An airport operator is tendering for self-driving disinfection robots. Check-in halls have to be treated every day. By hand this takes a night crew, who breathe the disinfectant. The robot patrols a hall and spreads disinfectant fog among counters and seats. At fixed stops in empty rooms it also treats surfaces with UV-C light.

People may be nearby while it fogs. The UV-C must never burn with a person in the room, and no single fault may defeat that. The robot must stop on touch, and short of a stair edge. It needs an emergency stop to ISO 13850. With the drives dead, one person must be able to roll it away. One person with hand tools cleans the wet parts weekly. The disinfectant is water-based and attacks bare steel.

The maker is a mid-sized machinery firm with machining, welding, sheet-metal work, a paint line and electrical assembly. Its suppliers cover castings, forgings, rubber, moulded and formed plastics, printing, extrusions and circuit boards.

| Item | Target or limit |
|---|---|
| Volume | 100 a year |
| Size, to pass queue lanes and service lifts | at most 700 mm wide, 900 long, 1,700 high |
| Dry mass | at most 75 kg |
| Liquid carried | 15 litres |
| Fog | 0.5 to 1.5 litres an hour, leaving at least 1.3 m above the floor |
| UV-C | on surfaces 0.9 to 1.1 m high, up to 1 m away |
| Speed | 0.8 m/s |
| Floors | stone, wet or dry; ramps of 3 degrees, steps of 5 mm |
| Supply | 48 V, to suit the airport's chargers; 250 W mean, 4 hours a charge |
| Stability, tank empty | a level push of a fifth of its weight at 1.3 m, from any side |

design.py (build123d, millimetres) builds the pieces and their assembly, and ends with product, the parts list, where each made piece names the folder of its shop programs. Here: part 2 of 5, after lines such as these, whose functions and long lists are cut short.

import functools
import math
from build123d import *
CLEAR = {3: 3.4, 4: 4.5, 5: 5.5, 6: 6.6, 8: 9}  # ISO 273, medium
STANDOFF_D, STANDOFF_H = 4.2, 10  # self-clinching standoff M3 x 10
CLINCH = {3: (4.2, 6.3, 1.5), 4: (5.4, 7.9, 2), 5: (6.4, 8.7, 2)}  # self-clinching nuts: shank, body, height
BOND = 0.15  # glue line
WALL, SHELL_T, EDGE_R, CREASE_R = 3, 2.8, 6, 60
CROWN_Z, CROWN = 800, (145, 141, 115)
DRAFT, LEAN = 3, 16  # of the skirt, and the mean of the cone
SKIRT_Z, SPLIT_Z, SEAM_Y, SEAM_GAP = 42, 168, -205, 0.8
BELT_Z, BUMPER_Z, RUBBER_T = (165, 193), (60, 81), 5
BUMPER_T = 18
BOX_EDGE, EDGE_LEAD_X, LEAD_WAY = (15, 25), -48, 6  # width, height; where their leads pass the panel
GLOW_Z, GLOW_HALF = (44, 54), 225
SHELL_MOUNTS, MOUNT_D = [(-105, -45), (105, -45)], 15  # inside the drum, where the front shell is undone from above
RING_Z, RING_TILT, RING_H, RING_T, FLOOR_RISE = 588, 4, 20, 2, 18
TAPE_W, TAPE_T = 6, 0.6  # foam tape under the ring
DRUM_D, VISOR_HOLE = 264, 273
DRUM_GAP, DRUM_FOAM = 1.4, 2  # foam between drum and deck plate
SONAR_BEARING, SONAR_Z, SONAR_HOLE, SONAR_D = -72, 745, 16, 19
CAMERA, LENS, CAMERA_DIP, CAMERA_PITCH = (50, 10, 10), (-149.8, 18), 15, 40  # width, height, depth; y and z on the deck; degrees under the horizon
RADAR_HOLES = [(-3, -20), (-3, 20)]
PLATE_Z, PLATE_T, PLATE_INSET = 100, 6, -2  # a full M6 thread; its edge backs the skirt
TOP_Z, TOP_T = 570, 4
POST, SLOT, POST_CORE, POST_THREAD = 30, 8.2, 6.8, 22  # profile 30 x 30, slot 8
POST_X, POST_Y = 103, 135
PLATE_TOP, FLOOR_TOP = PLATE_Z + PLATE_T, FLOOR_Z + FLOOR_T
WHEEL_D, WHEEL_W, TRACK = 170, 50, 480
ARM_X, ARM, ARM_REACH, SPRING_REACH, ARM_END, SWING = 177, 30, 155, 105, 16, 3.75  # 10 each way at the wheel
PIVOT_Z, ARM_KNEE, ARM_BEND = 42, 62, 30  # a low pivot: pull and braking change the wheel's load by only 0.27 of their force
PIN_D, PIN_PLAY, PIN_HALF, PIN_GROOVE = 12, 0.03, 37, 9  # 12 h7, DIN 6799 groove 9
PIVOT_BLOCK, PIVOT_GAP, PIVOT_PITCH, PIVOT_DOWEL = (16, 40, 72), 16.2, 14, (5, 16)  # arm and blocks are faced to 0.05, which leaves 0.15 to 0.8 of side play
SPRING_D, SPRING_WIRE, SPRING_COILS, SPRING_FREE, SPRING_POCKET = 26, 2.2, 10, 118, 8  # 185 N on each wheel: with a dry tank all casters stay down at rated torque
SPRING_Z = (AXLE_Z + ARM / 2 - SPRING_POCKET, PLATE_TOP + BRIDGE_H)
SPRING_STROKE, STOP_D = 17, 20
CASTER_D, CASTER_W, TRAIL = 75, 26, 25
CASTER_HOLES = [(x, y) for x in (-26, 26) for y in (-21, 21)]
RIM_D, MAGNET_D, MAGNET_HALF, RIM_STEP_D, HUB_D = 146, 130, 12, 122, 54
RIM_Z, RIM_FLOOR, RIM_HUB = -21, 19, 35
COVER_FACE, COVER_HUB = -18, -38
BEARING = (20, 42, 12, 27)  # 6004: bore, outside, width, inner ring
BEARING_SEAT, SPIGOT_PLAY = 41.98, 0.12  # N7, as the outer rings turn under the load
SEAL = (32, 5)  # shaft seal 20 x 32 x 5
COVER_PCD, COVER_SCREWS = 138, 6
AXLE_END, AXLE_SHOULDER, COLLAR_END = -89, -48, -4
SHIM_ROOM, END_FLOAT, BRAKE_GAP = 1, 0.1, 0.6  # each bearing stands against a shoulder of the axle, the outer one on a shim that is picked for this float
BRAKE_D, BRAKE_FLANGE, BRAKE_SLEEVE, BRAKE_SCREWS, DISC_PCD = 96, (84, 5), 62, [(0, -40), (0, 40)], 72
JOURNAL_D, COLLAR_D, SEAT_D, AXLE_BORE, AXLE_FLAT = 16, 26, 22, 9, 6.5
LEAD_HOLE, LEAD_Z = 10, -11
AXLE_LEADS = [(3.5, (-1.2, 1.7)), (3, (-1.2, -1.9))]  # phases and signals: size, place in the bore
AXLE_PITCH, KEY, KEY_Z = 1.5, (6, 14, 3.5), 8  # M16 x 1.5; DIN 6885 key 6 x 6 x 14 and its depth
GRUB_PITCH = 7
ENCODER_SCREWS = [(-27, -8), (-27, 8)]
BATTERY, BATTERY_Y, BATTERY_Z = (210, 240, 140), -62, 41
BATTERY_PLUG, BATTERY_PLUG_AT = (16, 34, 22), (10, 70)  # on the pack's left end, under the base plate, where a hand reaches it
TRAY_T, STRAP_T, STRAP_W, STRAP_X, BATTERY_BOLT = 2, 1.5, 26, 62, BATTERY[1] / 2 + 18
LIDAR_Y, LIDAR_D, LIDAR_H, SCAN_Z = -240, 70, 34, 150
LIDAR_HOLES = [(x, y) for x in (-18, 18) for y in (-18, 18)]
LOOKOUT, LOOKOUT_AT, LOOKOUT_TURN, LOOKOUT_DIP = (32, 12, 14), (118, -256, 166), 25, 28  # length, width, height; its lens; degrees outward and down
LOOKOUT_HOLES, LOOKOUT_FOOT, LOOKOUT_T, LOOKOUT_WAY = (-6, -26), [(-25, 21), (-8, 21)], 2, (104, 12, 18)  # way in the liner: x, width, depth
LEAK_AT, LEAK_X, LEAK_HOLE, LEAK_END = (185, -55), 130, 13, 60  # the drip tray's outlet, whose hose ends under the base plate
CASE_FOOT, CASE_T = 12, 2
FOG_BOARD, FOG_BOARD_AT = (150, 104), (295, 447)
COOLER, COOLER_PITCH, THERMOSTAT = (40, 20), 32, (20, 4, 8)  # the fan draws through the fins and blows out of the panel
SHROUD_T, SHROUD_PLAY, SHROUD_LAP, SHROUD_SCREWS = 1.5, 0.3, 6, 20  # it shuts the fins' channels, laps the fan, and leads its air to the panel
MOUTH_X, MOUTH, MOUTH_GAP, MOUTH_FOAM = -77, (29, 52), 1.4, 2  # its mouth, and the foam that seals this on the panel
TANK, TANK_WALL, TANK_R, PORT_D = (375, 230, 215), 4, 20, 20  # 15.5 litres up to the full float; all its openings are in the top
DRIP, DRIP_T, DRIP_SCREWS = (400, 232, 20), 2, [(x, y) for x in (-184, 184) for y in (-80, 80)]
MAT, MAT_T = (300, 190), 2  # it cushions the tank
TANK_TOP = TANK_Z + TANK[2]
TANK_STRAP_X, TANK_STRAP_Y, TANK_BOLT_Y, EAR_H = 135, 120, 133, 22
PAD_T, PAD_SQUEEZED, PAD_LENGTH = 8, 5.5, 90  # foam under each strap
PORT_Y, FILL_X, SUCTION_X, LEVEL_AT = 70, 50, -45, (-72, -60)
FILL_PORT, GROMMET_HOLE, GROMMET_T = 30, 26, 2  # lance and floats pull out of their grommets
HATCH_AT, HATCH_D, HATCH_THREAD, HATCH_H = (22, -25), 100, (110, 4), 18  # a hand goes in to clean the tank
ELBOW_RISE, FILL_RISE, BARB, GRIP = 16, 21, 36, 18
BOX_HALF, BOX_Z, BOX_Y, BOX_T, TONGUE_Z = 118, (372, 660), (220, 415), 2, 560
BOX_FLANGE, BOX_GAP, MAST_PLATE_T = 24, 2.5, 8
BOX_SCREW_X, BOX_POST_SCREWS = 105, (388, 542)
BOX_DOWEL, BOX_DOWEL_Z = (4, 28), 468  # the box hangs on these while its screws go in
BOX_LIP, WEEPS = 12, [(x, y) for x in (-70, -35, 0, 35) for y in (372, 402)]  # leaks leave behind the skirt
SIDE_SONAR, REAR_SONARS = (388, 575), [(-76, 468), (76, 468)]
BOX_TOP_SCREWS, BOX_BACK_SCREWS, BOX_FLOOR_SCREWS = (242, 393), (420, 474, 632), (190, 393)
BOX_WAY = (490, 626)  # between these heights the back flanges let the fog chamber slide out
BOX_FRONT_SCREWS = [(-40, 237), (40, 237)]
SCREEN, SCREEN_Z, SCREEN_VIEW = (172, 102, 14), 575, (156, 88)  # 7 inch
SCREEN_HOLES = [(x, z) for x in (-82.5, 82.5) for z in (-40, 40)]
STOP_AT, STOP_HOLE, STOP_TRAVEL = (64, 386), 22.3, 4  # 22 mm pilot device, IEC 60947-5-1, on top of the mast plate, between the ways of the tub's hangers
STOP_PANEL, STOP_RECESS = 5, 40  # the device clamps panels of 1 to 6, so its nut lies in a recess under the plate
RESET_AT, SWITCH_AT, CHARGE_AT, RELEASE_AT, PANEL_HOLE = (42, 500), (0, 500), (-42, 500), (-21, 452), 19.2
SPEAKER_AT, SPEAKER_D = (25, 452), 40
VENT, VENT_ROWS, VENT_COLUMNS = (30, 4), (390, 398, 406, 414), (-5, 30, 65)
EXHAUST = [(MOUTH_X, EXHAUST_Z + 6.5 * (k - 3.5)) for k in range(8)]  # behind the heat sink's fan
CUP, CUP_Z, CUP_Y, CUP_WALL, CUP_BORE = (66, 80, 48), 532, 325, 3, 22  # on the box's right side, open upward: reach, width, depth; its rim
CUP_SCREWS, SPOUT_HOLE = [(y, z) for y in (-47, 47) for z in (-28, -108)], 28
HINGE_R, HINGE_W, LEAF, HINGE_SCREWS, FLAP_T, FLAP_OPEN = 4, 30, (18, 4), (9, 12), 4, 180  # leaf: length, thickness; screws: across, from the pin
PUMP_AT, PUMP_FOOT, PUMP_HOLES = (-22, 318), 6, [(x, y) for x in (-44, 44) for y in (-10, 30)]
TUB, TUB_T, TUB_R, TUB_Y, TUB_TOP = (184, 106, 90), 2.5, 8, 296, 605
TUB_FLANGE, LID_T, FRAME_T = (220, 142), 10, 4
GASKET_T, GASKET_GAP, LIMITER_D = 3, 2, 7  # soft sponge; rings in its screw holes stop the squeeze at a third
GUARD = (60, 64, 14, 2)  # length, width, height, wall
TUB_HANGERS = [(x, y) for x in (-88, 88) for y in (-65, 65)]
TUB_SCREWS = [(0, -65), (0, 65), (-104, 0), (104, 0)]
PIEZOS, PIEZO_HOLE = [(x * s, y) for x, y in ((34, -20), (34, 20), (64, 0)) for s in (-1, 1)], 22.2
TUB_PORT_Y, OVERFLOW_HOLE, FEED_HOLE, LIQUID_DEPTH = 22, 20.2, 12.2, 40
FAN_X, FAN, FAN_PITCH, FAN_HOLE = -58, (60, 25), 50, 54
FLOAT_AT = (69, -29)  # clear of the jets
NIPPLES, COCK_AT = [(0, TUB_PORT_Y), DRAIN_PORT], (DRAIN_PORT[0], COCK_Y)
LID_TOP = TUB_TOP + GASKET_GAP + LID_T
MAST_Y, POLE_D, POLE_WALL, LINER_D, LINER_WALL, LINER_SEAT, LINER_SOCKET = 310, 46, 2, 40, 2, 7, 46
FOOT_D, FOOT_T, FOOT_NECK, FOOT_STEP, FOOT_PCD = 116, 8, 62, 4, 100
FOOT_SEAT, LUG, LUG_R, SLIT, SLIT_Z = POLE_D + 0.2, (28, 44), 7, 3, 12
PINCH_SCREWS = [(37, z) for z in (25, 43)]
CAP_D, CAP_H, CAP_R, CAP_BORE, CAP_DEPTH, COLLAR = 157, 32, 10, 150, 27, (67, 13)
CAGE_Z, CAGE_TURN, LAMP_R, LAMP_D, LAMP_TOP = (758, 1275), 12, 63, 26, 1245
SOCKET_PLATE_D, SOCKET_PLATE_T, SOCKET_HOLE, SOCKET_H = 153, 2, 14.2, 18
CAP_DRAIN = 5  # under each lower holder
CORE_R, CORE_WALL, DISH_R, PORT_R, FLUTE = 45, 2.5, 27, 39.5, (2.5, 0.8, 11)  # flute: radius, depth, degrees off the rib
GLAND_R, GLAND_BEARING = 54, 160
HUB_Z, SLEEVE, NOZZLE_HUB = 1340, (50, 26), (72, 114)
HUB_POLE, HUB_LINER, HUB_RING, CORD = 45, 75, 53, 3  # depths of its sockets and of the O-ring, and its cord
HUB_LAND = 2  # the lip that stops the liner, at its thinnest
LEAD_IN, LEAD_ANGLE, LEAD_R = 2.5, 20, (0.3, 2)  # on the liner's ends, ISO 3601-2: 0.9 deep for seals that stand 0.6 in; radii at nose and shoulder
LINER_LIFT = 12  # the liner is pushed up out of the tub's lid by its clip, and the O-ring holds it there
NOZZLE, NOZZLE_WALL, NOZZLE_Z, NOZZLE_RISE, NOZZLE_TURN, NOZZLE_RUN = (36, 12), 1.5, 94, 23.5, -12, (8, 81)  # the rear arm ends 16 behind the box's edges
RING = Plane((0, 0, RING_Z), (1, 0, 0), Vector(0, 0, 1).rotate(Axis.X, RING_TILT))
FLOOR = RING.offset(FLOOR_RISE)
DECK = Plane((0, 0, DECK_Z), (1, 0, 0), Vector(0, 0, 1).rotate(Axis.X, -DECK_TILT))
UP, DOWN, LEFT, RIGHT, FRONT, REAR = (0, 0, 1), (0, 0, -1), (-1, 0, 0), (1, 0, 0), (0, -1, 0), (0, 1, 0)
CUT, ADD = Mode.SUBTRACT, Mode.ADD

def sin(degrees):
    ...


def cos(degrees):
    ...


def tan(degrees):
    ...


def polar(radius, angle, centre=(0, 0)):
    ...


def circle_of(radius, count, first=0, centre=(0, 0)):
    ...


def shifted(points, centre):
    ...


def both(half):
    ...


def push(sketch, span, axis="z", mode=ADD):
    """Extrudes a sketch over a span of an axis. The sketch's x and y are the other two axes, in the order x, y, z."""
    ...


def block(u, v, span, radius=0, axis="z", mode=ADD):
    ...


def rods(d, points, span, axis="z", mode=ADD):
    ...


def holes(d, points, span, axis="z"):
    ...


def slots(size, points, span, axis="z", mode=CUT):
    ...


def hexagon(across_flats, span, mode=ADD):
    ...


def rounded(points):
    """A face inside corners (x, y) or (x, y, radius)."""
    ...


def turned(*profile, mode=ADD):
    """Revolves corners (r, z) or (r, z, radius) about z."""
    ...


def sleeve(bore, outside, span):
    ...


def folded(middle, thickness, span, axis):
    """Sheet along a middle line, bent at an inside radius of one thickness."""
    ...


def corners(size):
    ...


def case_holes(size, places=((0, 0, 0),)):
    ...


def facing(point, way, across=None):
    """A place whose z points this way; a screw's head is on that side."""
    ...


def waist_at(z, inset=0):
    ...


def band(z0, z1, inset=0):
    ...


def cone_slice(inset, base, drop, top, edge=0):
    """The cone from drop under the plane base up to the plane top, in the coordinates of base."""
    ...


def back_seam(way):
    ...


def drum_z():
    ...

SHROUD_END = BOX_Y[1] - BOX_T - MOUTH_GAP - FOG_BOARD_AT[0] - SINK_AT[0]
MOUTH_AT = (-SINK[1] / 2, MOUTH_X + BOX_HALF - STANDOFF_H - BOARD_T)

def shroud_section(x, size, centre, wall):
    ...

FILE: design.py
@functools.cache
def make_pivot_block():
    """Its origin is on the pin"""
    thick, long, high = PIVOT_BLOCK
    top = PLATE_Z - PIVOT_Z
    with BuildPart() as part:
        block(both(thick / 2), both(long / 2), (top - high, top))
        holes(PIN_D, [(0, 0)], both(thick / 2), "x")
        chamfer(part.edges().filter_by(GeomType.CIRCLE), 0.4)
        holes(CLEAR[6], [(0, y) for y in both(PIVOT_PITCH)], (top - high, top))
        holes(PIVOT_DOWEL[0], [(0, 0)], (top - PIVOT_DOWEL[1], top))
    return part.part


CLIP_Z, CLIP_GROOVE = PIVOT_GAP + PIVOT_BLOCK[0] + 0.3, 1.15


@functools.cache
def make_pivot_pin():
    r = (PIN_D - PIN_PLAY) / 2
    half = [(r, CLIP_Z), (PIN_GROOVE / 2, CLIP_Z), (PIN_GROOVE / 2, CLIP_Z + CLIP_GROOVE), (r, CLIP_Z + CLIP_GROOVE), (r, PIN_HALF - 0.8), (r - 0.8, PIN_HALF), (0, PIN_HALF)]
    with BuildPart() as part:
        turned(*half, *[(x, -z) for x, z in reversed(half)])
    return part.part


@functools.cache
def make_spring():
    with BuildPart() as part:
        sleeve(SPRING_D - 2 * SPRING_WIRE, SPRING_D, (0, SPRING_Z[1] - SPRING_Z[0]))
    return part.part


AXLE_TIP, SEAT_END = RIM_FLOOR + BEARING[2], RIM_FLOOR - SHIM_ROOM
THREAD_END, RELIEF = AXLE_SHOULDER - ARM + 3.5, (13.6, 3)


def axle_profile():
    """From the nut's end: thread, journal in the arm, seal and inner bearing, collar, stator, outer bearing."""
    thread, journal, bearing = JOURNAL_D / 2, JOURNAL_D / 2 - PIN_PLAY / 2, BEARING[0] / 2
    return [(thread - 1.2, AXLE_END), (thread, AXLE_END + 1.2), (thread, THREAD_END - RELIEF[1]), (RELIEF[0] / 2, THREAD_END - RELIEF[1]), (RELIEF[0] / 2, THREAD_END), (journal, THREAD_END),
            (journal, AXLE_SHOULDER), (bearing - 0.5, AXLE_SHOULDER), (bearing, AXLE_SHOULDER + 1), (bearing, COVER_FACE), (COLLAR_D / 2, COVER_FACE), (COLLAR_D / 2, COLLAR_END),
            (SEAT_D / 2, COLLAR_END), (SEAT_D / 2, SEAT_END - 0.3), (SEAT_D / 2 - 0.3, SEAT_END), (bearing, SEAT_END), (bearing, AXLE_TIP - 0.8), (bearing - 0.8, AXLE_TIP)]


FLAT_Z = (AXLE_SHOULDER - ARM / 2 - GRUB_PITCH - 4, AXLE_SHOULDER - ARM / 2 + GRUB_PITCH + 4)
AXLE_BORE_END = LEAD_Z + 6


@functools.cache
def make_axle():
    """Flat, keyway and lead hole face +x"""
    with BuildPart() as part:
        turned((0, AXLE_END), *axle_profile(), (0, AXLE_TIP))
        holes(AXLE_BORE, [(0, 0)], (AXLE_END, AXLE_BORE_END))
        holes(LEAD_HOLE, [(0, LEAD_Z)], (0, COLLAR_D), "x")
        block((AXLE_FLAT, JOURNAL_D), both(JOURNAL_D), FLAT_Z, mode=CUT)
        block(both(KEY[0] / 2), [KEY_Z + z for z in both(KEY[1] / 2)], (SEAT_D / 2 - KEY[2], SEAT_D), KEY[0] / 2 - 0.01, "x", CUT)
    return part.part


def drum_outside():
    """From the hub's end to the open rim."""
    return [(HUB_D / 2 - 1, RIM_HUB), (HUB_D / 2, RIM_HUB - 1), (HUB_D / 2, WHEEL_W / 2), (RIM_D / 2 - 1, WHEEL_W / 2), (RIM_D / 2, WHEEL_W / 2 - 1), (RIM_D / 2, RIM_Z)]


def drum_inside():
    """From the open rim: magnet seat, floor, bearing seat, and a relief for the inner ring."""
    seat = BEARING_SEAT / 2
    return [(MAGNET_D / 2 + 0.5, RIM_Z), (MAGNET_D / 2, RIM_Z + 0.5), (MAGNET_D / 2, MAGNET_HALF), (RIM_STEP_D / 2, MAGNET_HALF), (RIM_STEP_D / 2, RIM_FLOOR),
            (seat + 0.5, RIM_FLOOR), (seat, RIM_FLOOR + 0.5), (seat, AXLE_TIP), (SEAL[0] / 2, AXLE_TIP), (SEAL[0] / 2, AXLE_TIP + 1)]


COVER_THREAD = 12


@functools.cache
def make_wheel_drum():
    with BuildPart() as part:
        turned((0, RIM_HUB), *drum_outside(), *drum_inside(), (0, AXLE_TIP + 1))
        holes(4, circle_of(COVER_PCD / 2, COVER_SCREWS), (RIM_Z, RIM_Z + COVER_THREAD))
    return part.part


def cover_hub_side():
    return [(HUB_D / 2 - 1, COVER_HUB), (HUB_D / 2, COVER_HUB + 1), (HUB_D / 2, -WHEEL_W / 2), (RIM_D / 2 - 1, -WHEEL_W / 2), (RIM_D / 2 - 0.5, 0.5 - WHEEL_W / 2)]


def cover_spigot_side():
    spigot = (MAGNET_D - SPIGOT_PLAY) / 2
    return [(spigot - 0.5, COVER_FACE), (spigot, COVER_FACE - 0.5), (spigot, RIM_Z), (RIM_D / 2 - 0.5, RIM_Z)]


SEAL_Z = COVER_FACE - BEARING[2] - SEAL[1] - 1
DISC_SCREWS = circle_of(DISC_PCD / 2, 3)


def cover_inside():
    """From the inner face: bearing seat, seal seat, and the way for the axle."""
    seat, way = BEARING_SEAT / 2, BEARING[0] / 2 + 1
    return [(seat + 0.5, COVER_FACE), (seat, COVER_FACE - 0.5), (seat, COVER_FACE - BEARING[2]), (SEAL[0] / 2 + 0.4, COVER_FACE - BEARING[2]), (SEAL[0] / 2, COVER_FACE - BEARING[2] - 0.8),
            (SEAL[0] / 2, SEAL_Z), (way, SEAL_Z), (way, COVER_HUB)]


@functools.cache
def make_wheel_cover():
    with BuildPart() as part:
        turned(*cover_hub_side(), *reversed(cover_spigot_side()), *cover_inside())
        holes(CLEAR[4], circle_of(COVER_PCD / 2, COVER_SCREWS), (-WHEEL_W / 2, RIM_Z))
        holes(CLEAR[4], DISC_SCREWS, (-WHEEL_W / 2, COVER_FACE))
    return part.part


# ---------------------------------------------------------------- made pieces: liquid and fog

def tank_body(inset):
    with BuildPart() as body:
        block(both(TANK[0] / 2 - inset), both(TANK[1] / 2 - inset), (inset, TANK[2] - inset))
        fillet(body.edges(), TANK_R - inset)
    return body.part


TANK_PORTS = [(FILL_X, PORT_Y), (0, PORT_Y), (SUCTION_X, PORT_Y), LEVEL_AT]
TANK_HOLES = (FILL_PORT, PORT_D, GROMMET_HOLE, GROMMET_HOLE)


@functools.cache
def make_tank():
    with BuildPart() as part:
        add(tank_body(0))
        add(tank_body(TANK_WALL), mode=CUT)
        for d, at in zip((*TANK_HOLES, HATCH_D), (*TANK_PORTS, HATCH_AT)):
            holes(d, [at], (TANK[2] - 2 * TANK_WALL, TANK[2]))
    return part.part


def basin(size, depth, corner, edge, grow=0):
    """A drafted block that hangs from z = 0, where it has this size; grow moves its sides and bottom outward."""
    with BuildPart() as body:
        with BuildSketch():
            RectangleRounded(size[0] + 2 * grow, size[1] + 2 * grow, corner + grow)
        extrude(amount=-(depth + grow), taper=DRAFT)
        fillet(body.faces().sort_by(Axis.Z)[0].edges(), edge + grow)
    return body.part


def drip_body(grow, over=0):
    """z = 0 is the tray's underside."""
    size = [v + 2 * (DRIP[2] + over) * tan(DRAFT) for v in DRIP[:2]]
    return Pos(0, 0, DRIP_T + DRIP[2] + over) * basin(size, DRIP[2] + over, 16, 4, grow)


@functools.cache
def make_drip_tray():
    with BuildPart() as part:
        add(drip_body(DRIP_T))
        add(drip_body(0, 5), mode=CUT)
        holes(FEED_HOLE, [LEAK_AT], (0, DRIP_T))
        holes(CLEAR[4], DRIP_SCREWS, (0, DRIP_T))
    return part.part


@functools.cache
def make_tank_mat():
    with BuildPart() as part:
        block(both(MAT[0] / 2), both(MAT[1] / 2), (0, MAT_T), 5)
    return part.part


EAR_HOLE_Z = TANK_TOP + PAD_SQUEEZED + EAR_H - 8


@functools.cache
def make_tank_strap():
    """Half a strap: a screw through the ears joins two"""
    half, top = STRAP_T / 2, TANK_TOP + PAD_SQUEEZED - FLOOR_TOP
    with BuildPart() as part:
        folded([(TANK_BOLT_Y + 8, half), (TANK_STRAP_Y + half, half), (TANK_STRAP_Y + half, top + half), (half, top + half), (half, top + EAR_H)], STRAP_T, both(STRAP_W / 2), "x")
        holes(CLEAR[5], [(0, TANK_BOLT_Y)], (0, STRAP_T))
        holes(CLEAR[5], [(0, EAR_HOLE_Z - FLOOR_TOP)], (0, STRAP_T), "y")
    return part.part


def tub_body(grow, flange, under):
    """The tub as a solid with a slab on it, from under below the rim up to 10 above."""
    with BuildPart() as body:
        add(basin(TUB, TUB[2], 2 * TUB_R, TUB_R, grow))
        block(both(flange[0] / 2), both(flange[1] / 2), (-under, 10))
        root = [e for e in body.edges() if all(abs(v.Z + under) < 0.01 and abs(v.X) < flange[0] / 2 - 1 for v in e.vertices())]
        fillet(root, 2 * TUB_T - grow)
    return body.part


@functools.cache
def make_fog_tub():
    """z = 0 is the top of its flange"""
    floor = (-TUB[2] - TUB_T, -TUB[2])
    with BuildPart() as part:
        add(tub_body(TUB_T, TUB_FLANGE, TUB_T))
        add(tub_body(0, [v + 20 for v in TUB_FLANGE], 0), mode=CUT)
        holes(PIEZO_HOLE, PIEZOS, floor)
        holes(OVERFLOW_HOLE, [(0, -TUB_PORT_Y)], floor)
        holes(FEED_HOLE, NIPPLES, floor)
        holes(CLEAR[4], TUB_HANGERS + TUB_SCREWS, (-TUB_T, 0))
    return part.part


def tub_frame(thickness, margin, opening, hole):
    with BuildPart() as part:
        block(both(TUB_FLANGE[0] / 2 + margin), both(TUB_FLANGE[1] / 2 + margin), (0, thickness), 4)
        block(both(TUB[0] / 2 + opening), both(TUB[1] / 2 + opening), (0, thickness), 2 * TUB_R + opening, mode=CUT)
        holes(hole, TUB_HANGERS + TUB_SCREWS, (0, thickness))
    return part.part


@functools.cache
def make_tub_gasket():
    return tub_frame(GASKET_T, 1, 2 * TUB_T, LIMITER_D + 0.2)


@functools.cache
def make_tub_frame():
    """The lid's screws draw this against the flange"""
    return tub_frame(FRAME_T, 1, 2 * TUB_T + 0.5, 4)


FAN_SCREWS = [(FAN_X + x, y) for x in both(FAN_PITCH / 2) for y in both(FAN_PITCH / 2)]
LID_OUTLET = (0, MAST_Y - TUB_Y)


@functools.cache
def make_tub_lid():
    span = (0, LID_T)
    with BuildPart() as part:
        block(both(TUB_FLANGE[0] / 2), both(TUB_FLANGE[1] / 2), span, 4)
        holes(LINER_D - 2 * LINER_WALL, [LID_OUTLET], span)
        holes(LINER_SOCKET, [LID_OUTLET], (LID_T - LINER_SEAT, LID_T))  # for the seal of the 40 pipe
        holes(FAN_HOLE, [(FAN_X, 0)], span)
        holes(PORT_D, [FLOAT_AT], span)
        holes(CLEAR[4], TUB_HANGERS + TUB_SCREWS, span)
        holes(4, FAN_SCREWS, span)
    return part.part


@functools.cache
def make_splash_guard():
    """Hangs under the fan, keeps the jets off it, and spreads its air over the liquid"""
    length, width, height, wall = GUARD
    with BuildPart() as part:
        block(both(length / 2), both(width / 2), (0, height))
        block(both(length / 2), both(width / 2 - wall), (wall, height), mode=CUT)
    return part.part


# ---------------------------------------------------------------- made pieces: back box

POST_BACK = POST_Y + POST / 2
BOX_IN = (BOX_Z[0] + BOX_T, BOX_Z[1] - MAST_PLATE_T)  # heights between floor and mast plate
FILL_Z = TANK_TOP + FILL_RISE


def fog_standoffs():
    return shifted(corners(FOG_BOARD), FOG_BOARD_AT)


@functools.cache
def box_side(left):
    """The right side, with x = 0 on its outer face, and flanges for post, mast plate, back and floor."""
    half, bend, relief = BOX_T / 2, 2 * BOX_T, 3 * BOX_T
    (low, high), front, back = BOX_IN, POST_BACK, BOX_Y[1] - BOX_T
    screw, post_screw, step = BOX_SCREW_X - BOX_HALF, POST_X - BOX_HALF, BOX_Y[0] + BOX_T
    root = relief + BOX_T
    with BuildPart() as part:
        push(rounded([(front + bend, low + bend), (back - bend, low + bend), (back - bend, high - bend), (step, high - bend), (step, TONGUE_Z), (front + bend, TONGUE_Z)]), (-BOX_T, 0), "x")
        folded([(-half, front + root), (-half, front + half), (-BOX_FLANGE, front + half)], BOX_T, (low + bend + 1, TONGUE_Z), "z")
        for span in ((low + bend + 1, BOX_WAY[0]), (BOX_WAY[1], high - bend - 1)):
            folded([(-half, back - root), (-half, back - half), (-BOX_FLANGE, back - half)], BOX_T, span, "z")
        block((-BOX_T, 0), (back - bend, back), (BOX_WAY[0] + BOX_T, BOX_WAY[1] - BOX_T))
        folded([(-half, high - root), (-half, high - half), (-BOX_FLANGE, high - half)], BOX_T, (step, back - bend - 1), "y")
        folded([(-half, low + root), (-half, low + half), (-BOX_FLANGE, low + half)], BOX_T, (front + bend + 1, back - bend - 1), "y")
        holes(CLEAR[6], [(post_screw, z) for z in BOX_POST_SCREWS], (front, front + BOX_T), "y")
        holes(11, [(post_screw, BOX_POST_SCREWS[0])], (back - BOX_T, back), "y")  # a driver reaches the post's screw
        holes(CLINCH[4][0], [(screw, z) for z in BOX_BACK_SCREWS], (back - BOX_T, back), "y")
        holes(CLINCH[5][0], [(screw, y) for y in BOX_TOP_SCREWS], (high - BOX_T, high))
        holes(CLINCH[4][0], [(screw, y) for y in BOX_FLOOR_SCREWS], (low, low + BOX_T))
        holes(STANDOFF_D, [(post_screw, BOX_DOWEL_Z)], (front, front + BOX_T), "y")
        holes(SONAR_HOLE, [SIDE_SONAR], (-BOX_T, 0), "x")
        if left:
            holes(STANDOFF_D, fog_standoffs(), (-BOX_T, 0), "x")
        else:
            holes(SPOUT_HOLE, [(CUP_Y, FILL_Z)], (-BOX_T, 0), "x")
            holes(CLINCH[4][0], shifted(CUP_SCREWS, (CUP_Y, CUP_Z)), (-BOX_T, 0), "x")
    return part.part


@functools.cache
def make_right_box_side():
    return box_side(False)

@functools.cache
def make_left_box_side():
    with BuildPart() as part:
        add(box_side(True))
        mirror(about=Plane.YZ, mode=Mode.REPLACE)
    return part.part


def box_screws(rows):
    return [(x, v) for x in both(BOX_SCREW_X) for v in rows]


@functools.cache
def make_box_front():
    half, high = BOX_T / 2, BOX_IN[1]
    wall = BOX_Y[0] + half
    with BuildPart() as part:
        folded([(POST_BACK + 10, TONGUE_Z + half), (wall, TONGUE_Z + half), (wall, high - 2 * BOX_T)], BOX_T, both(BOX_HALF), "x")
        folded([(wall, high - 4 * BOX_T), (wall, high - half), (BOX_FRONT_SCREWS[0][1] + 8, high - half)], BOX_T, both(BOX_FRONT_SCREWS[1][0] + 15), "x")
        holes(CLINCH[4][0], BOX_FRONT_SCREWS, (high - BOX_T, high))
    return part.part


@functools.cache
def make_box_floor():
    """Its lip and a bead of sealant in the laps keep leaks out of the shell"""
    front, half = POST_BACK + 8, BOX_T / 2
    with BuildPart() as part:
        block(both(BOX_HALF), (front, BOX_Y[1] - BOX_T), (0, BOX_T), 2)
        folded([(front + BOX_T, half), (front - 2.5 * BOX_T, half), (front - 2.5 * BOX_T, BOX_LIP)], BOX_T, both(BOX_HALF - BOX_FLANGE - 1), "x")
        holes(CLEAR[4], box_screws(BOX_FLOOR_SCREWS) + shifted(PUMP_HOLES, PUMP_AT), (0, BOX_T))
        holes(OVERFLOW_HOLE, [COCK_AT], (0, BOX_T))
        slots(VENT, WEEPS, (0, BOX_T))
    return part.part


def foot_screws():
    return circle_of(FOOT_PCD / 2, 4, 45, (0, MAST_Y))


@functools.cache
def make_mast_plate():
    span = (0, MAST_PLATE_T)
    with BuildPart() as part:
        block(both(BOX_HALF), BOX_Y, span, 4)
        holes(LINER_D + 2, [(0, MAST_Y)], span)
        holes(6, foot_screws(), span)
        holes(STOP_HOLE, [STOP_AT], span)
        holes(STOP_RECESS, [STOP_AT], (0, MAST_PLATE_T - STOP_PANEL))
        holes(CLEAR[5], box_screws(BOX_TOP_SCREWS), span)
        holes(CLEAR[4], BOX_FRONT_SCREWS + shifted(TUB_HANGERS, (0, TUB_Y)), span)
    return part.part


EDGE_ROWS = (BOX_Z[0] + BOX_EDGE[0] / 2, BOX_IN[1] - BOX_EDGE[0] / 2)


@functools.cache
def make_box_back():
    """The control panel; y = 0 is its outer face"""
    span = (-BOX_T, 0)
    with BuildPart() as part:
        block(both(BOX_HALF), (BOX_Z[0], BOX_IN[1]), span, 2, "y")
        block(both(SCREEN_VIEW[0] / 2), [SCREEN_Z + z for z in both(SCREEN_VIEW[1] / 2)], span, 2, "y", CUT)
        holes(CLEAR[4], box_screws(BOX_BACK_SCREWS), span, "y")
        holes(CLEAR[3], shifted(SCREEN_HOLES, (0, SCREEN_Z)), span, "y")
        holes(SONAR_HOLE, REAR_SONARS, span, "y")
        holes(PANEL_HOLE, [RESET_AT, SWITCH_AT, CHARGE_AT, RELEASE_AT], span, "y")
        holes(LEAD_WAY, [(EDGE_LEAD_X, z) for z in EDGE_ROWS], span, "y")
        holes(3.5, [SPEAKER_AT] + circle_of(10, 6, 0, SPEAKER_AT), span, "y")
        slots(VENT, [(x, z) for x in VENT_COLUMNS for z in VENT_ROWS] + EXHAUST, span, "y")
    return part.part


FILTER_T = 6


@functools.cache
def make_intake_filter():
    """Open-cell foam behind the vents"""
    with BuildPart() as part:
        block((VENT_COLUMNS[0] - 22, VENT_COLUMNS[-1] + 22), (VENT_ROWS[0] - 9, VENT_ROWS[-1] + 9), (-FILTER_T, 0), 3, "y")
    return part.part


CUP_MIDDLE, SPOUT, SPOUT_D = CUP[0] / 2, BOX_T + GRIP + 4, 25.8  # the spout stretches the hose by 3%
HINGE_AT = (CUP_MIDDLE, -CUP[1] / 2 - 0.5, FLAP_T + HINGE_R + 0.2)  # from the cup's origin


def leaf_screws(way):
    return [(x, way * HINGE_SCREWS[1]) for x in both(HINGE_SCREWS[0])]


@functools.cache
def make_fill_cup():
    """A funnel of 0.2 litres with a mouth of 60 x 74 and a spout for the 25 hose; the origin is on the box's side, level with the rim"""
    (reach, width, depth), w, spout = CUP, CUP_WALL, FILL_Z - CUP_Z
    neck, bore = CUP_BORE / 2 + w + 1, SPOUT_D - 5
    with BuildPart() as part:
        block((0, reach), both(width / 2), (-depth - w, 0), 8)
        block(both(CUP_SCREWS[-1][0] + 7), (spout - neck - 5, -2 * w), (0, w), 5, "x")
        block((0, CUP_MIDDLE + neck), both(neck), (spout - neck, -depth), 6)
        block((CUP_MIDDLE - HINGE_W / 2 - w, CUP_MIDDLE + HINGE_W / 2 + w), (HINGE_AT[1] - LEAF[0] - 2, w - width / 2), (-w, 0))
        block((CUP_MIDDLE - HINGE_W / 2 - w, CUP_MIDDLE + HINGE_W / 2 + w), (HINGE_AT[1] - LEAF[0] - 2, HINGE_AT[1] - 0.5), (0, FLAP_T))  # seat of the hinge
        rods(SPOUT_D, [(0, spout)], (-SPOUT, 0), "x")
        with Locations(facing((2.5 - SPOUT, 0, spout), RIGHT)):
            Cone(SPOUT_D / 2 + 0.1, SPOUT_D / 2 + 0.6, 5)  # barb
        block((w, reach - w), both(width / 2 - w), (-depth, 0), 5, mode=CUT)
        holes(CUP_BORE, [(CUP_MIDDLE, 0)], (spout - CUP_BORE / 2, -depth))
        holes(bore, [(0, spout)], (-SPOUT, CUP_MIDDLE), "x")
        holes(CLEAR[3], shifted(leaf_screws(-1), HINGE_AT), (-w, FLAP_T))
        holes(CLEAR[4], CUP_SCREWS, (0, w), "x")
    return part.part


@functools.cache
def make_fill_flap():
    """Its origin is on the rim of the cup, under the hinge's pin"""
    reach, width, _ = CUP
    with BuildPart() as part:
        block((2 - CUP_MIDDLE, reach - CUP_MIDDLE), (0.5, width + 0.5), (0, FLAP_T), 7)
        block(both(14), (width - 10, width + 10), (0, FLAP_T), 6)  # finger grip
        holes(CLEAR[3], leaf_screws(1), (0, FLAP_T))
    return part.part


# ---------------------------------------------------------------- made pieces: mast

FOOT_H = CAGE_Z[0] - CAP_H - COLLAR[1] - BOX_Z[1]
POLE_SEAT = POLE_D + 0.7  # for tube up to 0.4 over size, and its paint; the set screws take up the rest
COLLAR_GRUBS = [(a, CAP_H + COLLAR[1] / 2) for a in (45, 135)]


def foot_outside():
    boss = math.ceil(math.hypot(LUG[0] / 2, LUG[1])) - 1
    return [(boss, FOOT_H), (boss, FOOT_T), (FOOT_D / 2 - 1, FOOT_T), (FOOT_D / 2, FOOT_T - 1), (FOOT_D / 2, 0)]


def foot_inside():
    return [(FOOT_SEAT / 2 + 0.8, FOOT_H), (FOOT_SEAT / 2, FOOT_H - 0.8), (FOOT_SEAT / 2, FOOT_STEP), (LINER_D / 2 + 1, FOOT_STEP), (LINER_D / 2 + 1, 0)]


def neck_outline():
    with BuildSketch() as outline:
        Circle(FOOT_NECK / 2)
        Rectangle(*LUG, align=(Align.CENTER, Align.MIN))
        fillet(outline.vertices().group_by(Axis.Y)[-2], LUG_R)
        fillet(outline.vertices().group_by(Axis.Y)[-1], 3)
    return outline.sketch


def radial_holes(d, places, radius, start=0):
    for bearing, z in places:
        with BuildSketch(Plane((*polar(start, bearing), z), z_dir=(*polar(1, bearing), 0))) as circle:
            Circle(d / 2)
        extrude(circle.sketch, radius, mode=CUT)


@functools.cache
def make_mast_foot():
    with BuildPart() as part:
        turned((0, FOOT_T), *foot_outside()[2:], (0, 0))
        push(neck_outline(), (FOOT_T, FOOT_H))
        turned((0, FOOT_H), *foot_inside(), (0, 0), mode=CUT)
        holes(CLEAR[6], circle_of(FOOT_PCD / 2, 4, 45), (0, FOOT_T))
        block((-FOOT_D, 0), both(FOOT_D), (SLIT_Z, SLIT_Z + SLIT), mode=CUT)  # frees half of the neck as a jaw
        block((-SLIT, 0), (0, FOOT_D), (SLIT_Z, FOOT_H), mode=CUT)
        holes(CLEAR[6], PINCH_SCREWS, (-LUG[0] / 2, 0), "x")
        holes(6, PINCH_SCREWS, (0, LUG[0] / 2), "x")
    return part.part


POLE_Z = (BOX_Z[1] + FOOT_STEP, HUB_Z + HUB_POLE)
LINER_Z = (LID_TOP - LINER_SEAT, HUB_Z + HUB_LINER - LINER_LIFT - 1)


@functools.cache
def make_pole():
    with BuildPart() as part:
        sleeve(POLE_D - 2 * POLE_WALL, POLE_D, (0, POLE_Z[1] - POLE_Z[0]))
    return part.part


LINER_LENGTH = LINER_Z[1] - LINER_Z[0]


def liner_lead_in(end, way):
    """From the end face to the full diameter; way points along the pipe."""
    return [(LINER_D / 2 - LEAD_IN * tan(LEAD_ANGLE), end, LEAD_R[0]), (LINER_D / 2, end + way * LEAD_IN, LEAD_R[1])]


@functools.cache
def make_fog_liner():
    """Its ends are alike, and go into their seals with silicone grease"""
    bore = LINER_D / 2 - LINER_WALL
    with BuildPart() as part:
        turned((bore, 0), *liner_lead_in(0, 1), *reversed(liner_lead_in(LINER_LENGTH, -1)), (bore, LINER_LENGTH))
    return part.part


def cap_outside():
    """From the collar's end to the rim, which is z = 0."""
    top = CAP_H + COLLAR[1]
    return [(COLLAR[0] / 2 - 1.5, top), (COLLAR[0] / 2, top - 1.5), (COLLAR[0] / 2, CAP_H), (CAP_D / 2, CAP_H, CAP_R), (CAP_D / 2, 0)]


def cap_inside():
    rebate = SOCKET_PLATE_D / 2 + 0.3
    return [(rebate, 0), (rebate, SOCKET_PLATE_T + 0.1), (CAP_BORE / 2, SOCKET_PLATE_T + 0.1), (CAP_BORE / 2, CAP_DEPTH, CAP_R - 3),
            (POLE_SEAT / 2 + 0.5, CAP_DEPTH), (POLE_SEAT / 2, CAP_DEPTH + 0.5), (POLE_SEAT / 2, CAP_H + COLLAR[1])]


CORE_PORTS = circle_of(PORT_R, 4, 45)
GLAND_AT = polar(GLAND_R, CAGE_TURN - GLAND_BEARING)  # as the lower cap lies before it is turned over


def cage_cap(grubs, gland):
    with BuildPart() as part:
        turned(*cap_outside(), *cap_inside())
        holes(CLEAR[4], CORE_PORTS, (CAP_DEPTH, CAP_H))
        radial_holes(5, grubs, COLLAR[0])
        if gland:
            holes(12, [GLAND_AT], (CAP_DEPTH, CAP_H))  # M12 x 1.5
            holes(CAP_DRAIN, circle_of(LAMP_R, 4), (CAP_DEPTH, CAP_H))
    return part.part


LOWER_GRUBS = [(-a, z) for a, z in COLLAR_GRUBS]


@functools.cache
def make_upper_cap():
    return cage_cap(COLLAR_GRUBS, False)


@functools.cache
def make_lower_cap():
    return cage_cap(LOWER_GRUBS, True)


WIRE_R, WIRE_HOLE = 29.5, 7


@functools.cache
def make_socket_plate():
    span = (0, SOCKET_PLATE_T)
    with BuildPart() as part:
        sleeve(POLE_SEAT + 0.8, SOCKET_PLATE_D, span)
        holes(SOCKET_HOLE, circle_of(LAMP_R, 4), span)
        holes(CLEAR[4], CORE_PORTS, span)
        holes(WIRE_HOLE, circle_of(WIRE_R, 4), span)  # lamp wires
    return part.part


CORE_THREAD = 12


def core_section():
    """A dish behind each lamp, and a fluted rib with a screw port between each two."""
    radius, depth, spread = FLUTE
    with BuildSketch() as room:
        Circle(CORE_R - CORE_WALL)
        with Locations(*circle_of(LAMP_R, 4)):
            Circle(DISH_R + CORE_WALL, mode=CUT)
        with Locations(*CORE_PORTS):
            Circle(4.5, mode=CUT)
        offset(amount=-0.6)
        offset(amount=0.6)
    with BuildSketch() as section:
        Circle(CORE_R)
        with Locations(*circle_of(LAMP_R, 4)):
            Circle(DISH_R, mode=CUT)
        with Locations(*[p for a in both(spread) for p in circle_of(CORE_R + radius - depth, 4, 45 + a)]):
            Circle(radius, mode=CUT)
        add(room.sketch, mode=CUT)
        with Locations(*CORE_PORTS):
            Circle(1.65, mode=CUT)
    return section.sketch


@functools.cache
def make_reflector():
    length = CAGE_Z[1] - CAGE_Z[0]
    with BuildPart() as part:
        push(core_section(), (0, length))
        holes(4, CORE_PORTS, (0, CORE_THREAD))
        holes(4, CORE_PORTS, (length - CORE_THREAD, length))
    return part.part


def nozzle_planes():
    """In the hub's coordinates: z runs out along each arm from the hub's wall, x across it."""
    return [Plane((*polar(NOZZLE_HUB[0] / 2, a), NOZZLE_Z), (*polar(1, a + 90), 0), (*polar(cos(NOZZLE_RISE), a), sin(NOZZLE_RISE))) for a in range(0, 360, 90)]


def duct(plane, grow):
    with BuildSketch(plane) as outline:
        RectangleRounded(NOZZLE[0] + 2 * grow[0], NOZZLE[1] + 2 * grow[1], max(2 + grow[1], 0.5))
    return outline.sketch


HUB_GRUBS, HUB_INSERT = [(a, SLEEVE[1] + 9) for a in (60, 150)], 8


@functools.cache
def make_nozzle_hub():
    (sleeve_d, sleeve_h), (d, height) = SLEEVE, NOZZLE_HUB
    pole, liner, groove = POLE_SEAT / 2 + 0.05, LINER_D / 2 + 0.2, LINER_D / 2 + 0.8 * CORD  # O-ring 40 x 3
    with BuildPart() as part:
        turned((0, 0), (sleeve_d / 2, 0), (sleeve_d / 2, sleeve_h), (d / 2, sleeve_h, 2), (d / 2, height, 3), (0, height))
        for plane in nozzle_planes():
            loft([duct(plane.offset(-14), (4, 5.5)), duct(plane.offset(28), (2, 2))])
        turned((0, 0), (pole + 0.3, 0), (pole, 1), (pole, HUB_POLE), (liner + 0.8, HUB_POLE), (liner, HUB_POLE + 2), (liner, HUB_RING - 2), (groove, HUB_RING - 2), (groove, HUB_RING + 2), (liner, HUB_RING + 2),
               (liner, HUB_LINER), (liner - LINER_WALL, HUB_LINER), (liner - LINER_WALL, HUB_LINER + HUB_LAND), (d / 2 - 5, HUB_LINER + 7), (d / 2 - 5, height - 4), (0, height - 4), mode=CUT)
        for plane in nozzle_planes():
            extrude(duct(plane.offset(NOZZLE_RUN[0]), (0.2, 0.2)), 30, mode=CUT)
            extrude(duct(plane.offset(NOZZLE_RUN[0]), (-NOZZLE_WALL, -NOZZLE_WALL)), -24, mode=CUT)
        radial_holes(CLEAR[5], HUB_GRUBS, d)
        radial_holes(6, HUB_GRUBS, d, d / 2 - HUB_INSERT - 0.5)  # for heat-set inserts M5
    return part.part


def nozzle_section():
    with BuildSketch() as section:
        RectangleRounded(*NOZZLE, 2)
        RectangleRounded(*[v - 2 * NOZZLE_WALL for v in NOZZLE], 0.5, mode=CUT)
    return section.sketch


@functools.cache
def make_nozzle_arm():
    with BuildPart() as part:
        push(nozzle_section(), (0, NOZZLE_RUN[1] - NOZZLE_RUN[0]))
    return part.part


# ---------------------------------------------------------------- bought pieces: fasteners

HEADS = {"ISO4762": {3: (5.5, 3, 2.5), 4: (7, 4, 3), 5: (8.5, 5, 4), 6: (10, 6, 5), 8: (13, 8, 6)},
         "ISO7380": {3: (5.7, 1.65, 2), 4: (7.6, 2.2, 2.5), 5: (9.5, 2.75, 3), 6: (10.5, 3.3, 4)}}  # across, high, key
NUTS = {5: (8, 4.7), 6: (10, 5.2), 16: (24, 8)}  # across flats, high
NYLON_RING = {5: (7.5, 1.5), 6: (9.4, 1.8)}  # of a lock nut: across, high
SPACER_STUD, SPACER_THREAD = 6, 9


@functools.cache
def make_screw(standard, d, length):
    with BuildPart() as part:
        shank = [(0, -length), (0.4 * d, -length), (d / 2, 0.1 * d - length), (d / 2, 0)]
        if standard == "ISO4026":
            turned(*shank, (0, 0))
            hexagon(d / 2, (-d / 2, 0), CUT)
        else:
            across, high, key = HEADS[standard][d]
            crown = [(across / 2, 0.9 * high), (0.45 * across, high)] if standard == "ISO4762" else [(across / 2, 0.15 * high), (0.39 * across, 0.65 * high), (0.21 * across, high)]
            turned(*shank, (across / 2, 0), *crown, (0, high))
            hexagon(key, (0.45 * high, high), CUT)
    return part.part


@functools.cache
def make_nut(d, across, high):
    with BuildPart() as part:
        hexagon(across, (0, high))
        holes(d, [(0, 0)], (0, high))
    return part.part


@functools.cache
def make_lock_nut(d):
    (across, high), (ring, more) = NUTS[d], NYLON_RING[d]
    with BuildPart() as part:
        hexagon(across, (0, high))
        rods(ring, [(0, 0)], (high, high + more))
        holes(d, [(0, 0)], (0, high + more))
    return part.part


@functools.cache
def make_clinch_nut(d):
    shank, body, high = CLINCH[d]
    with BuildPart() as part:
        turned((d / 2, -0.9), (shank / 2, -0.9), (shank / 2, 0), (body / 2, 0), (body / 2, high), (d / 2, high))
    return part.part


@functools.cache
def make_ring(bore, outside, z0, z1):
    with BuildPart() as part:
        sleeve(bore, outside, (z0, z1))
    return part.part


@functools.cache
def make_spacer(length, stud):
    with BuildPart() as part:
        hexagon(7, (0, length))
        rods(4, [(0, 0)], (-stud, 0))
        holes(4, [(0, 0)], (length - SPACER_THREAD, length))
    return part.part


@functools.cache
def make_slot_nut(d):
    """z = 0 is the face of the profile; the slot runs along y."""
    half = [(3.9, -0.6), (3.9, -2.2), (7.8, -2.2), (7.8, -4.9), (4.2, -8.4)]
    with BuildPart() as part:
        push(rounded(half + [(-x, z) for x, z in reversed(half)]), both(9), "y")
        holes(d, [(0, 0)], (-9, 0))
    return part.part


@functools.cache
def make_e_clip():
    with BuildPart() as part:
        sleeve(PIN_GROOVE, 18.5, (0, 1.1))
        block((0, 10), both(3.8), (0, 1.1), mode=CUT)
    return part.part


@functools.cache
def make_dowel(d, length):
    with BuildPart() as part:
        rods(d, [(0, 0)], (0, length))
        chamfer(part.edges().filter_by(GeomType.CIRCLE), d / 10)
    return part.part


@functools.cache
def make_hinge_leaf(way):
    """Half of the friction hinge, about its pin; way is the side to which its leaf lies."""
    (length, thick), under, third = LEAF, HINGE_AT[2] - FLAP_T, HINGE_W / 6
    with BuildPart() as part:
        block(both(HINGE_W / 2), (way * (HINGE_R + 0.3), way * length), (-under, thick - under))
        for span in [both(third - 0.1)] if way > 0 else [(-HINGE_W / 2, -third), (third, HINGE_W / 2)]:
            rods(2 * HINGE_R, [(0, 0)], span, "x")
            block(span, (0, way * length), (-under, thick - under))
        rods(3 + 0.05 * (way > 0), [(0, 0)], both(HINGE_W / 2), "x", CUT if way > 0 else ADD)
        holes(3, leaf_screws(way), (-under, thick - under))
    return part.part


MOUNT_H = drum_z() + SHELL_MOUNTS[0][1] * tan(RING_TILT) - TOP_Z - TOP_T
MOUNT_TOP = Plane((0, 0, MOUNT_H), RIGHT, FLOOR.z_dir).offset(-SHELL_T)


@functools.cache
def make_shell_mount():
    """As it sits: its rubber gives to the slope of the shell."""
    with BuildPart() as part:
        rods(MOUNT_D, [(0, 0)], (0, MOUNT_H))
        split(bisect_by=MOUNT_TOP, keep=Keep.BOTTOM)
        rods(4, [(0, 0)], (-SPACER_STUD, 0))
        with BuildSketch(MOUNT_TOP):
            Circle(2)
        extrude(amount=-SPACER_STUD, mode=CUT)
    return part.part


@functools.cache
def make_flanged(bore, outside, length, flange, thickness):
    """A bush whose flange lies on z = 0."""
    with BuildPart() as part:
        turned((bore / 2, thickness - length), (outside / 2, thickness - length), (outside / 2, 0), (flange / 2, 0), (flange / 2, thickness), (bore / 2, thickness))
    return part.part


# ---------------------------------------------------------------- bought pieces: running gear

STATOR_WEB = (2, 8)


@functools.cache
def make_key():
    """Tight in the axle's P9 keyway."""
    with BuildPart() as part:
        block(both(KEY[0] / 2 + 0.01), [KEY_Z + z for z in both(KEY[1] / 2)], (SEAT_D / 2 - KEY[2], SEAT_D / 2 - KEY[2] + KEY[0]), KEY[0] / 2 - 0.01, "x")
    return part.part


@functools.cache
def make_potting():
    """Seals the axle's bore and grips the leads."""
    span = (AXLE_END, AXLE_END + 30)
    with BuildPart() as part:
        rods(AXLE_BORE - 0.04, [(0, 0)], span)
        for d, at in AXLE_LEADS:
            holes(d, [at], span)
    return part.part


@functools.cache
def make_stator():
    """27 wound teeth on a web with a keyed hub."""
    web, seat = STATOR_WEB, SEAT_D / 2
    with BuildPart() as part:
        turned((seat, COLLAR_END), (17, COLLAR_END), (17, web[0]), (36, web[0]), (36, -11), (41, -11), (41, -15), (54, -15), (54, -11), (57.5, -11), (57.5, 11), (54, 11),
               (54, 15), (41, 15), (41, 11), (36, 11), (36, web[1]), (17, web[1]), (17, SEAT_END - 2), (COLLAR_D / 2, SEAT_END - 2), (COLLAR_D / 2, SEAT_END), (seat, SEAT_END))
        with BuildSketch() as gaps, PolarLocations(50, 27):
            Rectangle(17, 2)
        push(gaps.sketch, both(15), mode=CUT)
        block((0, seat + 2.8), both(KEY[0] / 2 + 0.02), (COLLAR_END, RIM_FLOOR), mode=CUT)
        holes(CLEAR[3], ENCODER_SCREWS, web)
    return part.part


@functools.cache
def make_encoder_head():
    with BuildPart() as part:
        block((-32, -22), both(12), (COVER_FACE + 4, STATOR_WEB[0]), 2)
        holes(3, ENCODER_SCREWS, (STATOR_WEB[0] - 8, STATOR_WEB[0]))
    return part.part


DISC_BACK = -WHEEL_W / 2 - BRAKE_FLANGE[1]


@functools.cache
def make_brake_body():
    """Magnet, springs and armature; it is screwed to the arm."""
    way, room, face = BEARING[0] / 2 + 1, BRAKE_SLEEVE / 2 + 0.2, DISC_BACK - BRAKE_GAP
    with BuildPart() as part:
        turned((way, AXLE_SHOULDER), (BRAKE_D / 2, AXLE_SHOULDER, 1), (BRAKE_D / 2, face), (room, face), (room, COVER_HUB - 1), (way, COVER_HUB - 1))
        holes(5, BRAKE_SCREWS, (AXLE_SHOULDER, AXLE_SHOULDER + 12))
    return part.part


@functools.cache
def make_brake_disc():
    """Its hub is centred on the wheel's cover, and screwed to it from inside."""
    bore, face = HUB_D / 2 + 0.05, -WHEEL_W / 2
    with BuildPart() as part:
        turned((bore, COVER_HUB), (BRAKE_SLEEVE / 2, COVER_HUB), (BRAKE_SLEEVE / 2, DISC_BACK), (BRAKE_FLANGE[0] / 2, DISC_BACK), (BRAKE_FLANGE[0] / 2, face), (bore, face))
        holes(4, DISC_SCREWS, (DISC_BACK, face))
    return part.part


@functools.cache
def make_tyre():
    half = WHEEL_W / 2
    with BuildPart() as part:
        turned(((RIM_D + BOND) / 2, -half), (WHEEL_D / 2, -half, 7), (WHEEL_D / 2, half, 7), ((RIM_D + BOND) / 2, half))
    return part.part


@functools.cache
def make_buffer(height):
    with BuildPart() as part:
        turned((2.5, 0), (STOP_D / 2, 0), (STOP_D / 2, height - 2), (3, height), (0, height), (0, 6), (2.5, 6))
    return part.part


@functools.cache
def make_caster_plate():
    """z = 0 is its top."""
    with BuildPart() as part:
        block(both(35), both(30), (-3, 0), 7)
        holes(CLEAR[6], CASTER_HOLES, (-3, 0))
        turned((0, -3), (25, -3), (25, -9, 2), (6, -9), (6, -15.2), (16, -15.2), (16, -19), (0, -19))
    return part.part


@functools.cache
def make_caster_fork():
    hub, cheek = CASTER_D / 2 - PLATE_Z, CASTER_W / 2 + 1.5
    with BuildPart() as part:
        sleeve(12.2, 50, (-15, -9.2))
        for span in ((cheek + 2, cheek + 4.5), (-cheek - 4.5, -cheek - 2)):
            push(rounded([(16, -15), (-16, -15), (-TRAIL - 14, hub - 11, 10), (-TRAIL + 10, hub - 11, 10)]), span, "x")
        rods(8, [(-TRAIL, hub)], both(cheek + 6), "x")
    return part.part


@functools.cache
def make_caster_wheel():
    half, hub = CASTER_W / 2, CASTER_W / 2 + 3.3
    with BuildPart() as part:
        side = [(4.05, hub), (9, hub), (9, half - 3), (26, half - 3), (28, half), (CASTER_D / 2, half, 5)]
        turned(*side, *[(p[0], -p[1], *p[2:]) for p in reversed(side)])
    return part.part


# ---------------------------------------------------------------- bought pieces: electrics and sensors

@functools.cache
def make_battery():
    y, z = BATTERY_PLUG_AT[0] - BATTERY_Y, BATTERY_PLUG_AT[1] - BATTERY_Z
    with BuildPart() as part:
        block(both(BATTERY[0] / 2), both(BATTERY[1] / 2), (0, BATTERY[2]))
        fillet(part.edges(), 4)
        push(Pos(y, z) * plug_key(), (-BATTERY[0] / 2, 10 - BATTERY[0] / 2), "x", CUT)
    return part.part


def plug_key(half=5):
    return rounded([(-11, -half), (8, -half), (11, -2), (11, 2), (8, half), (-11, half)])


@functools.cache
def make_battery_plug():
    """x = 0 is the pack's end; its leads leave to the front."""
    thick, long, high = BATTERY_PLUG
    with BuildPart() as part:
        block(both(long / 2), both(high / 2), (-thick, 0), 3, "x")
        push(plug_key(5.02), (0, 10), "x")
    return part.part


@functools.cache
def make_front_drop_sensor():
    """It looks along x, from the origin."""
    length, width, height = LOOKOUT
    with BuildPart() as part:
        block((-length, 0), both(height / 2), both(width / 2), 2, "y")
        holes(8, [(0, 0)], (-0.6, 0), "x")
        holes(3, [(x, 0) for x in LOOKOUT_HOLES], both(width / 2), "y")
    return part.part


@functools.cache
def make_thermostat():
    with BuildPart() as part:
        block(both(THERMOSTAT[0] / 2), both(THERMOSTAT[2] / 2), (0, THERMOSTAT[1]), 1.5, "y")
    return part.part


@functools.cache
def make_case(size, fins):
    length, width, height = size
    with BuildPart() as part:
        block(both(length / 2 + CASE_FOOT), both(width / 2), (0, CASE_T), 3)
        block(both(length / 2), both(width / 2), (CASE_T, height), 3)
        for k in range(fins):
            y = (k + 1.5) * width / (fins + 2) - width / 2
            block(both(length / 2), (y - 2, y + 2), (height - 5, height), mode=CUT)
        holes(CLEAR[4], case_holes(size), (0, CASE_T))
    return part.part


@functools.cache
def make_lidar_base():
    with BuildPart() as part:
        turned((0, 0), (LIDAR_D / 2, 0), (LIDAR_D / 2, LIDAR_H, 3), (10, LIDAR_H), (10, LIDAR_H - 12), (0, LIDAR_H - 12))
        holes(3, LIDAR_HOLES, (0, 7))
    return part.part


@functools.cache
def make_lidar_head():
    eye = SCAN_Z - PLATE_TOP
    with BuildPart() as part:
        turned((0, LIDAR_H - 11.9), (9.95, LIDAR_H - 11.9), (9.95, LIDAR_H + 0.3), (30, LIDAR_H + 0.3), (30, eye + 13, 3), (0, eye + 13))
        holes(14, [(x, eye) for x in both(9)], (-31, -21), "y")
    return part.part


@functools.cache
def make_barrel(thread, depth, head, high):
    """A part that sits in a panel's hole: z = 0 is the panel's face."""
    with BuildPart() as part:
        turned((0, -depth), (thread / 2, -depth), (thread / 2, 0), (head / 2, 0), (head / 2, high, min(high / 3, 4)), (0, high))
    return part.part


@functools.cache
def make_lamp_plug():
    """Right-angled: its cable leaves along y."""
    with BuildPart() as part:
        turned((0, 0), (11, 0), (11, 26, 4), (0, 26))
        rods(12, [(0, 15)], (0, 20), "y")
    return part.part


@functools.cache
def make_puck(d, height):
    """Hangs on an M5 screw."""
    with BuildPart() as part:
        turned((2.5, 0), (d / 2, 0), (d / 2, height, height / 2), (0, height), (0, 6), (2.5, 6))
    return part.part


@functools.cache
def make_contact_shoe():
    with BuildPart() as part:
        turned((0, 0), (9, 0), (9, 6, 2), (0, 6))
    return part.part


def rubber_band(span, thick=RUBBER_T):
    low, high = span
    with BuildPart() as body:
        loft([waist_at(low, 2 - thick), waist_at(low + 2, -thick), waist_at(high - 2, -thick), waist_at(high, 2 - thick)], ruled=True)
        add(band(low - 5, high + 5, -BOND), mode=CUT)
    return body.part


@functools.cache
def make_belt(way):
    """Each shell carries its own length, and comes off with it."""
    with BuildPart() as part:
        add(rubber_band(BELT_Z))
        split(bisect_by=back_seam(way))
    return part.part


@functools.cache
def make_ring_tape():
    """On the front shell only, so that the ring lifts off with it."""
    with BuildPart() as part:
        add(cone_slice(-TAPE_T, RING, -0.5, RING.offset(TAPE_W + 0.5)))
        add(cone_slice(0, RING, 5, RING.offset(RING_H)), mode=CUT)
        split(bisect_by=back_seam(FRONT).offset(5))
    return part.part


@functools.cache
def make_drum_seal():
    with BuildPart() as part:
        sleeve(DRUM_D - 2 * WALL, DRUM_D, (RING_Z, CROWN_Z))
        split(bisect_by=DECK.offset(-DRUM_GAP), keep=Keep.TOP)
        split(bisect_by=DECK.offset(DRUM_FOAM - DRUM_GAP), keep=Keep.BOTTOM)
    return part.part


@functools.cache
def make_bumper():
    with BuildPart() as part:
        add(rubber_band(BUMPER_Z, BUMPER_T))
        split(bisect_by=Plane((0, SEAM_Y - SEAM_GAP / 2, 0), z_dir=FRONT))
    return part.part

@functools.cache
def make_rear_bumper():
    with BuildPart() as part:
        add(rubber_band(BUMPER_Z, BUMPER_T))
        split(bisect_by=Plane((0, SEAM_Y + SEAM_GAP / 2, 0), z_dir=REAR))
    return part.part


@functools.cache
def make_box_edge():
    """y = 0 is its foot"""
    width, height = BOX_EDGE
    with BuildPart() as part:
        push(rounded([(0, -width / 2), (height, -width / 2, 6), (height, width / 2, 6), (0, width / 2)]), both(BOX_HALF), "x")
    return part.part


@functools.cache
def make_shroud_seal():
    """In the heat sink's coordinates."""
    with BuildPart() as part:
        extrude(shroud_section(SHROUD_END, MOUTH[::-1], MOUTH_AT, SHROUD_T + 0.5), MOUTH_FOAM, dir=RIGHT)
        extrude(shroud_section(SHROUD_END, MOUTH[::-1], MOUTH_AT, 0), MOUTH_FOAM, dir=RIGHT, mode=CUT)
    return part.part


@functools.cache
def make_floor_light():
    with BuildPart() as part:
        add(band(*GLOW_Z, WALL + BOND))
        add(band(GLOW_Z[0] - 5, GLOW_Z[1] + 5, WALL + 4), mode=CUT)
        block(both(GLOW_HALF), (-350, 0), (0, SPLIT_Z), mode=Mode.INTERSECT)
    return part.part


@functools.cache
def make_camera():
    width, height, depth = CAMERA
    with BuildPart() as part:
        block(both(width / 2), both(height / 2), (-depth, 0), 2)
        holes(6, [(x, 0) for x in (-16, 0, 16)], (-1, 0))
        holes(3, [(x, 0) for x in both(CAMERA_PITCH / 2)], (-depth, 6 - depth))
    return part.part


@functools.cache
def make_radar():
    """Its antenna stands upright, and looks along x through the plastic deck."""
    with BuildPart() as part:
        block((-12, 6), both(25), (0, 2), 3)
        block((-4, 6), both(15), (2, 18), 2)
        holes(CLEAR[3], RADAR_HOLES, (0, 2))
    return part.part


@functools.cache
def make_screen():
    """y = 0 is the face that lies on the panel."""
    with BuildPart() as part:
        block(both(SCREEN[0] / 2), both(SCREEN[1] / 2), (-SCREEN[2], 0), 3, "y")
        block(both(SCREEN_VIEW[0] / 2 - 0.5), both(SCREEN_VIEW[1] / 2 - 0.5), (0, BOX_T), 2, "y")
        holes(3, SCREEN_HOLES, (-7, 0), "y")
    return part.part


STOP_DEPTH, SWITCH_DEPTH = 34, 30


@functools.cache
def make_stop_body():
    with BuildPart() as part:
        turned((0, -STOP_DEPTH), (11, -STOP_DEPTH), (11, 0), (22, 0), (22, 1), (15, 1), (15, 12), (8, 12), (8, 0), (0, 0))
    return part.part


@functools.cache
def make_stop_head():
    with BuildPart() as part:
        turned((0, STOP_TRAVEL + 1), (7.9, STOP_TRAVEL + 1), (7.9, 12 + STOP_TRAVEL), (20, 12 + STOP_TRAVEL), (20, 28, 7), (0, 28))
    return part.part


@functools.cache
def make_speaker():
    with BuildPart() as part:
        turned((0, 5), (15, 0), (SPEAKER_D / 2, 0), (SPEAKER_D / 2, 3), (11, 8), (11, 14), (0, 14))
    return part.part


@functools.cache
def make_gland():
    with BuildPart() as part:
        sleeve(6.5, 12, (-8, 5.5))
        hexagon(15, (0, 3.5))
        turned((0, 5.5), (8.4, 5.5), (8.4, 17), (6, 22), (0, 22))
        holes(6.5, [(0, 0)], (-8, 22))
    return part.part
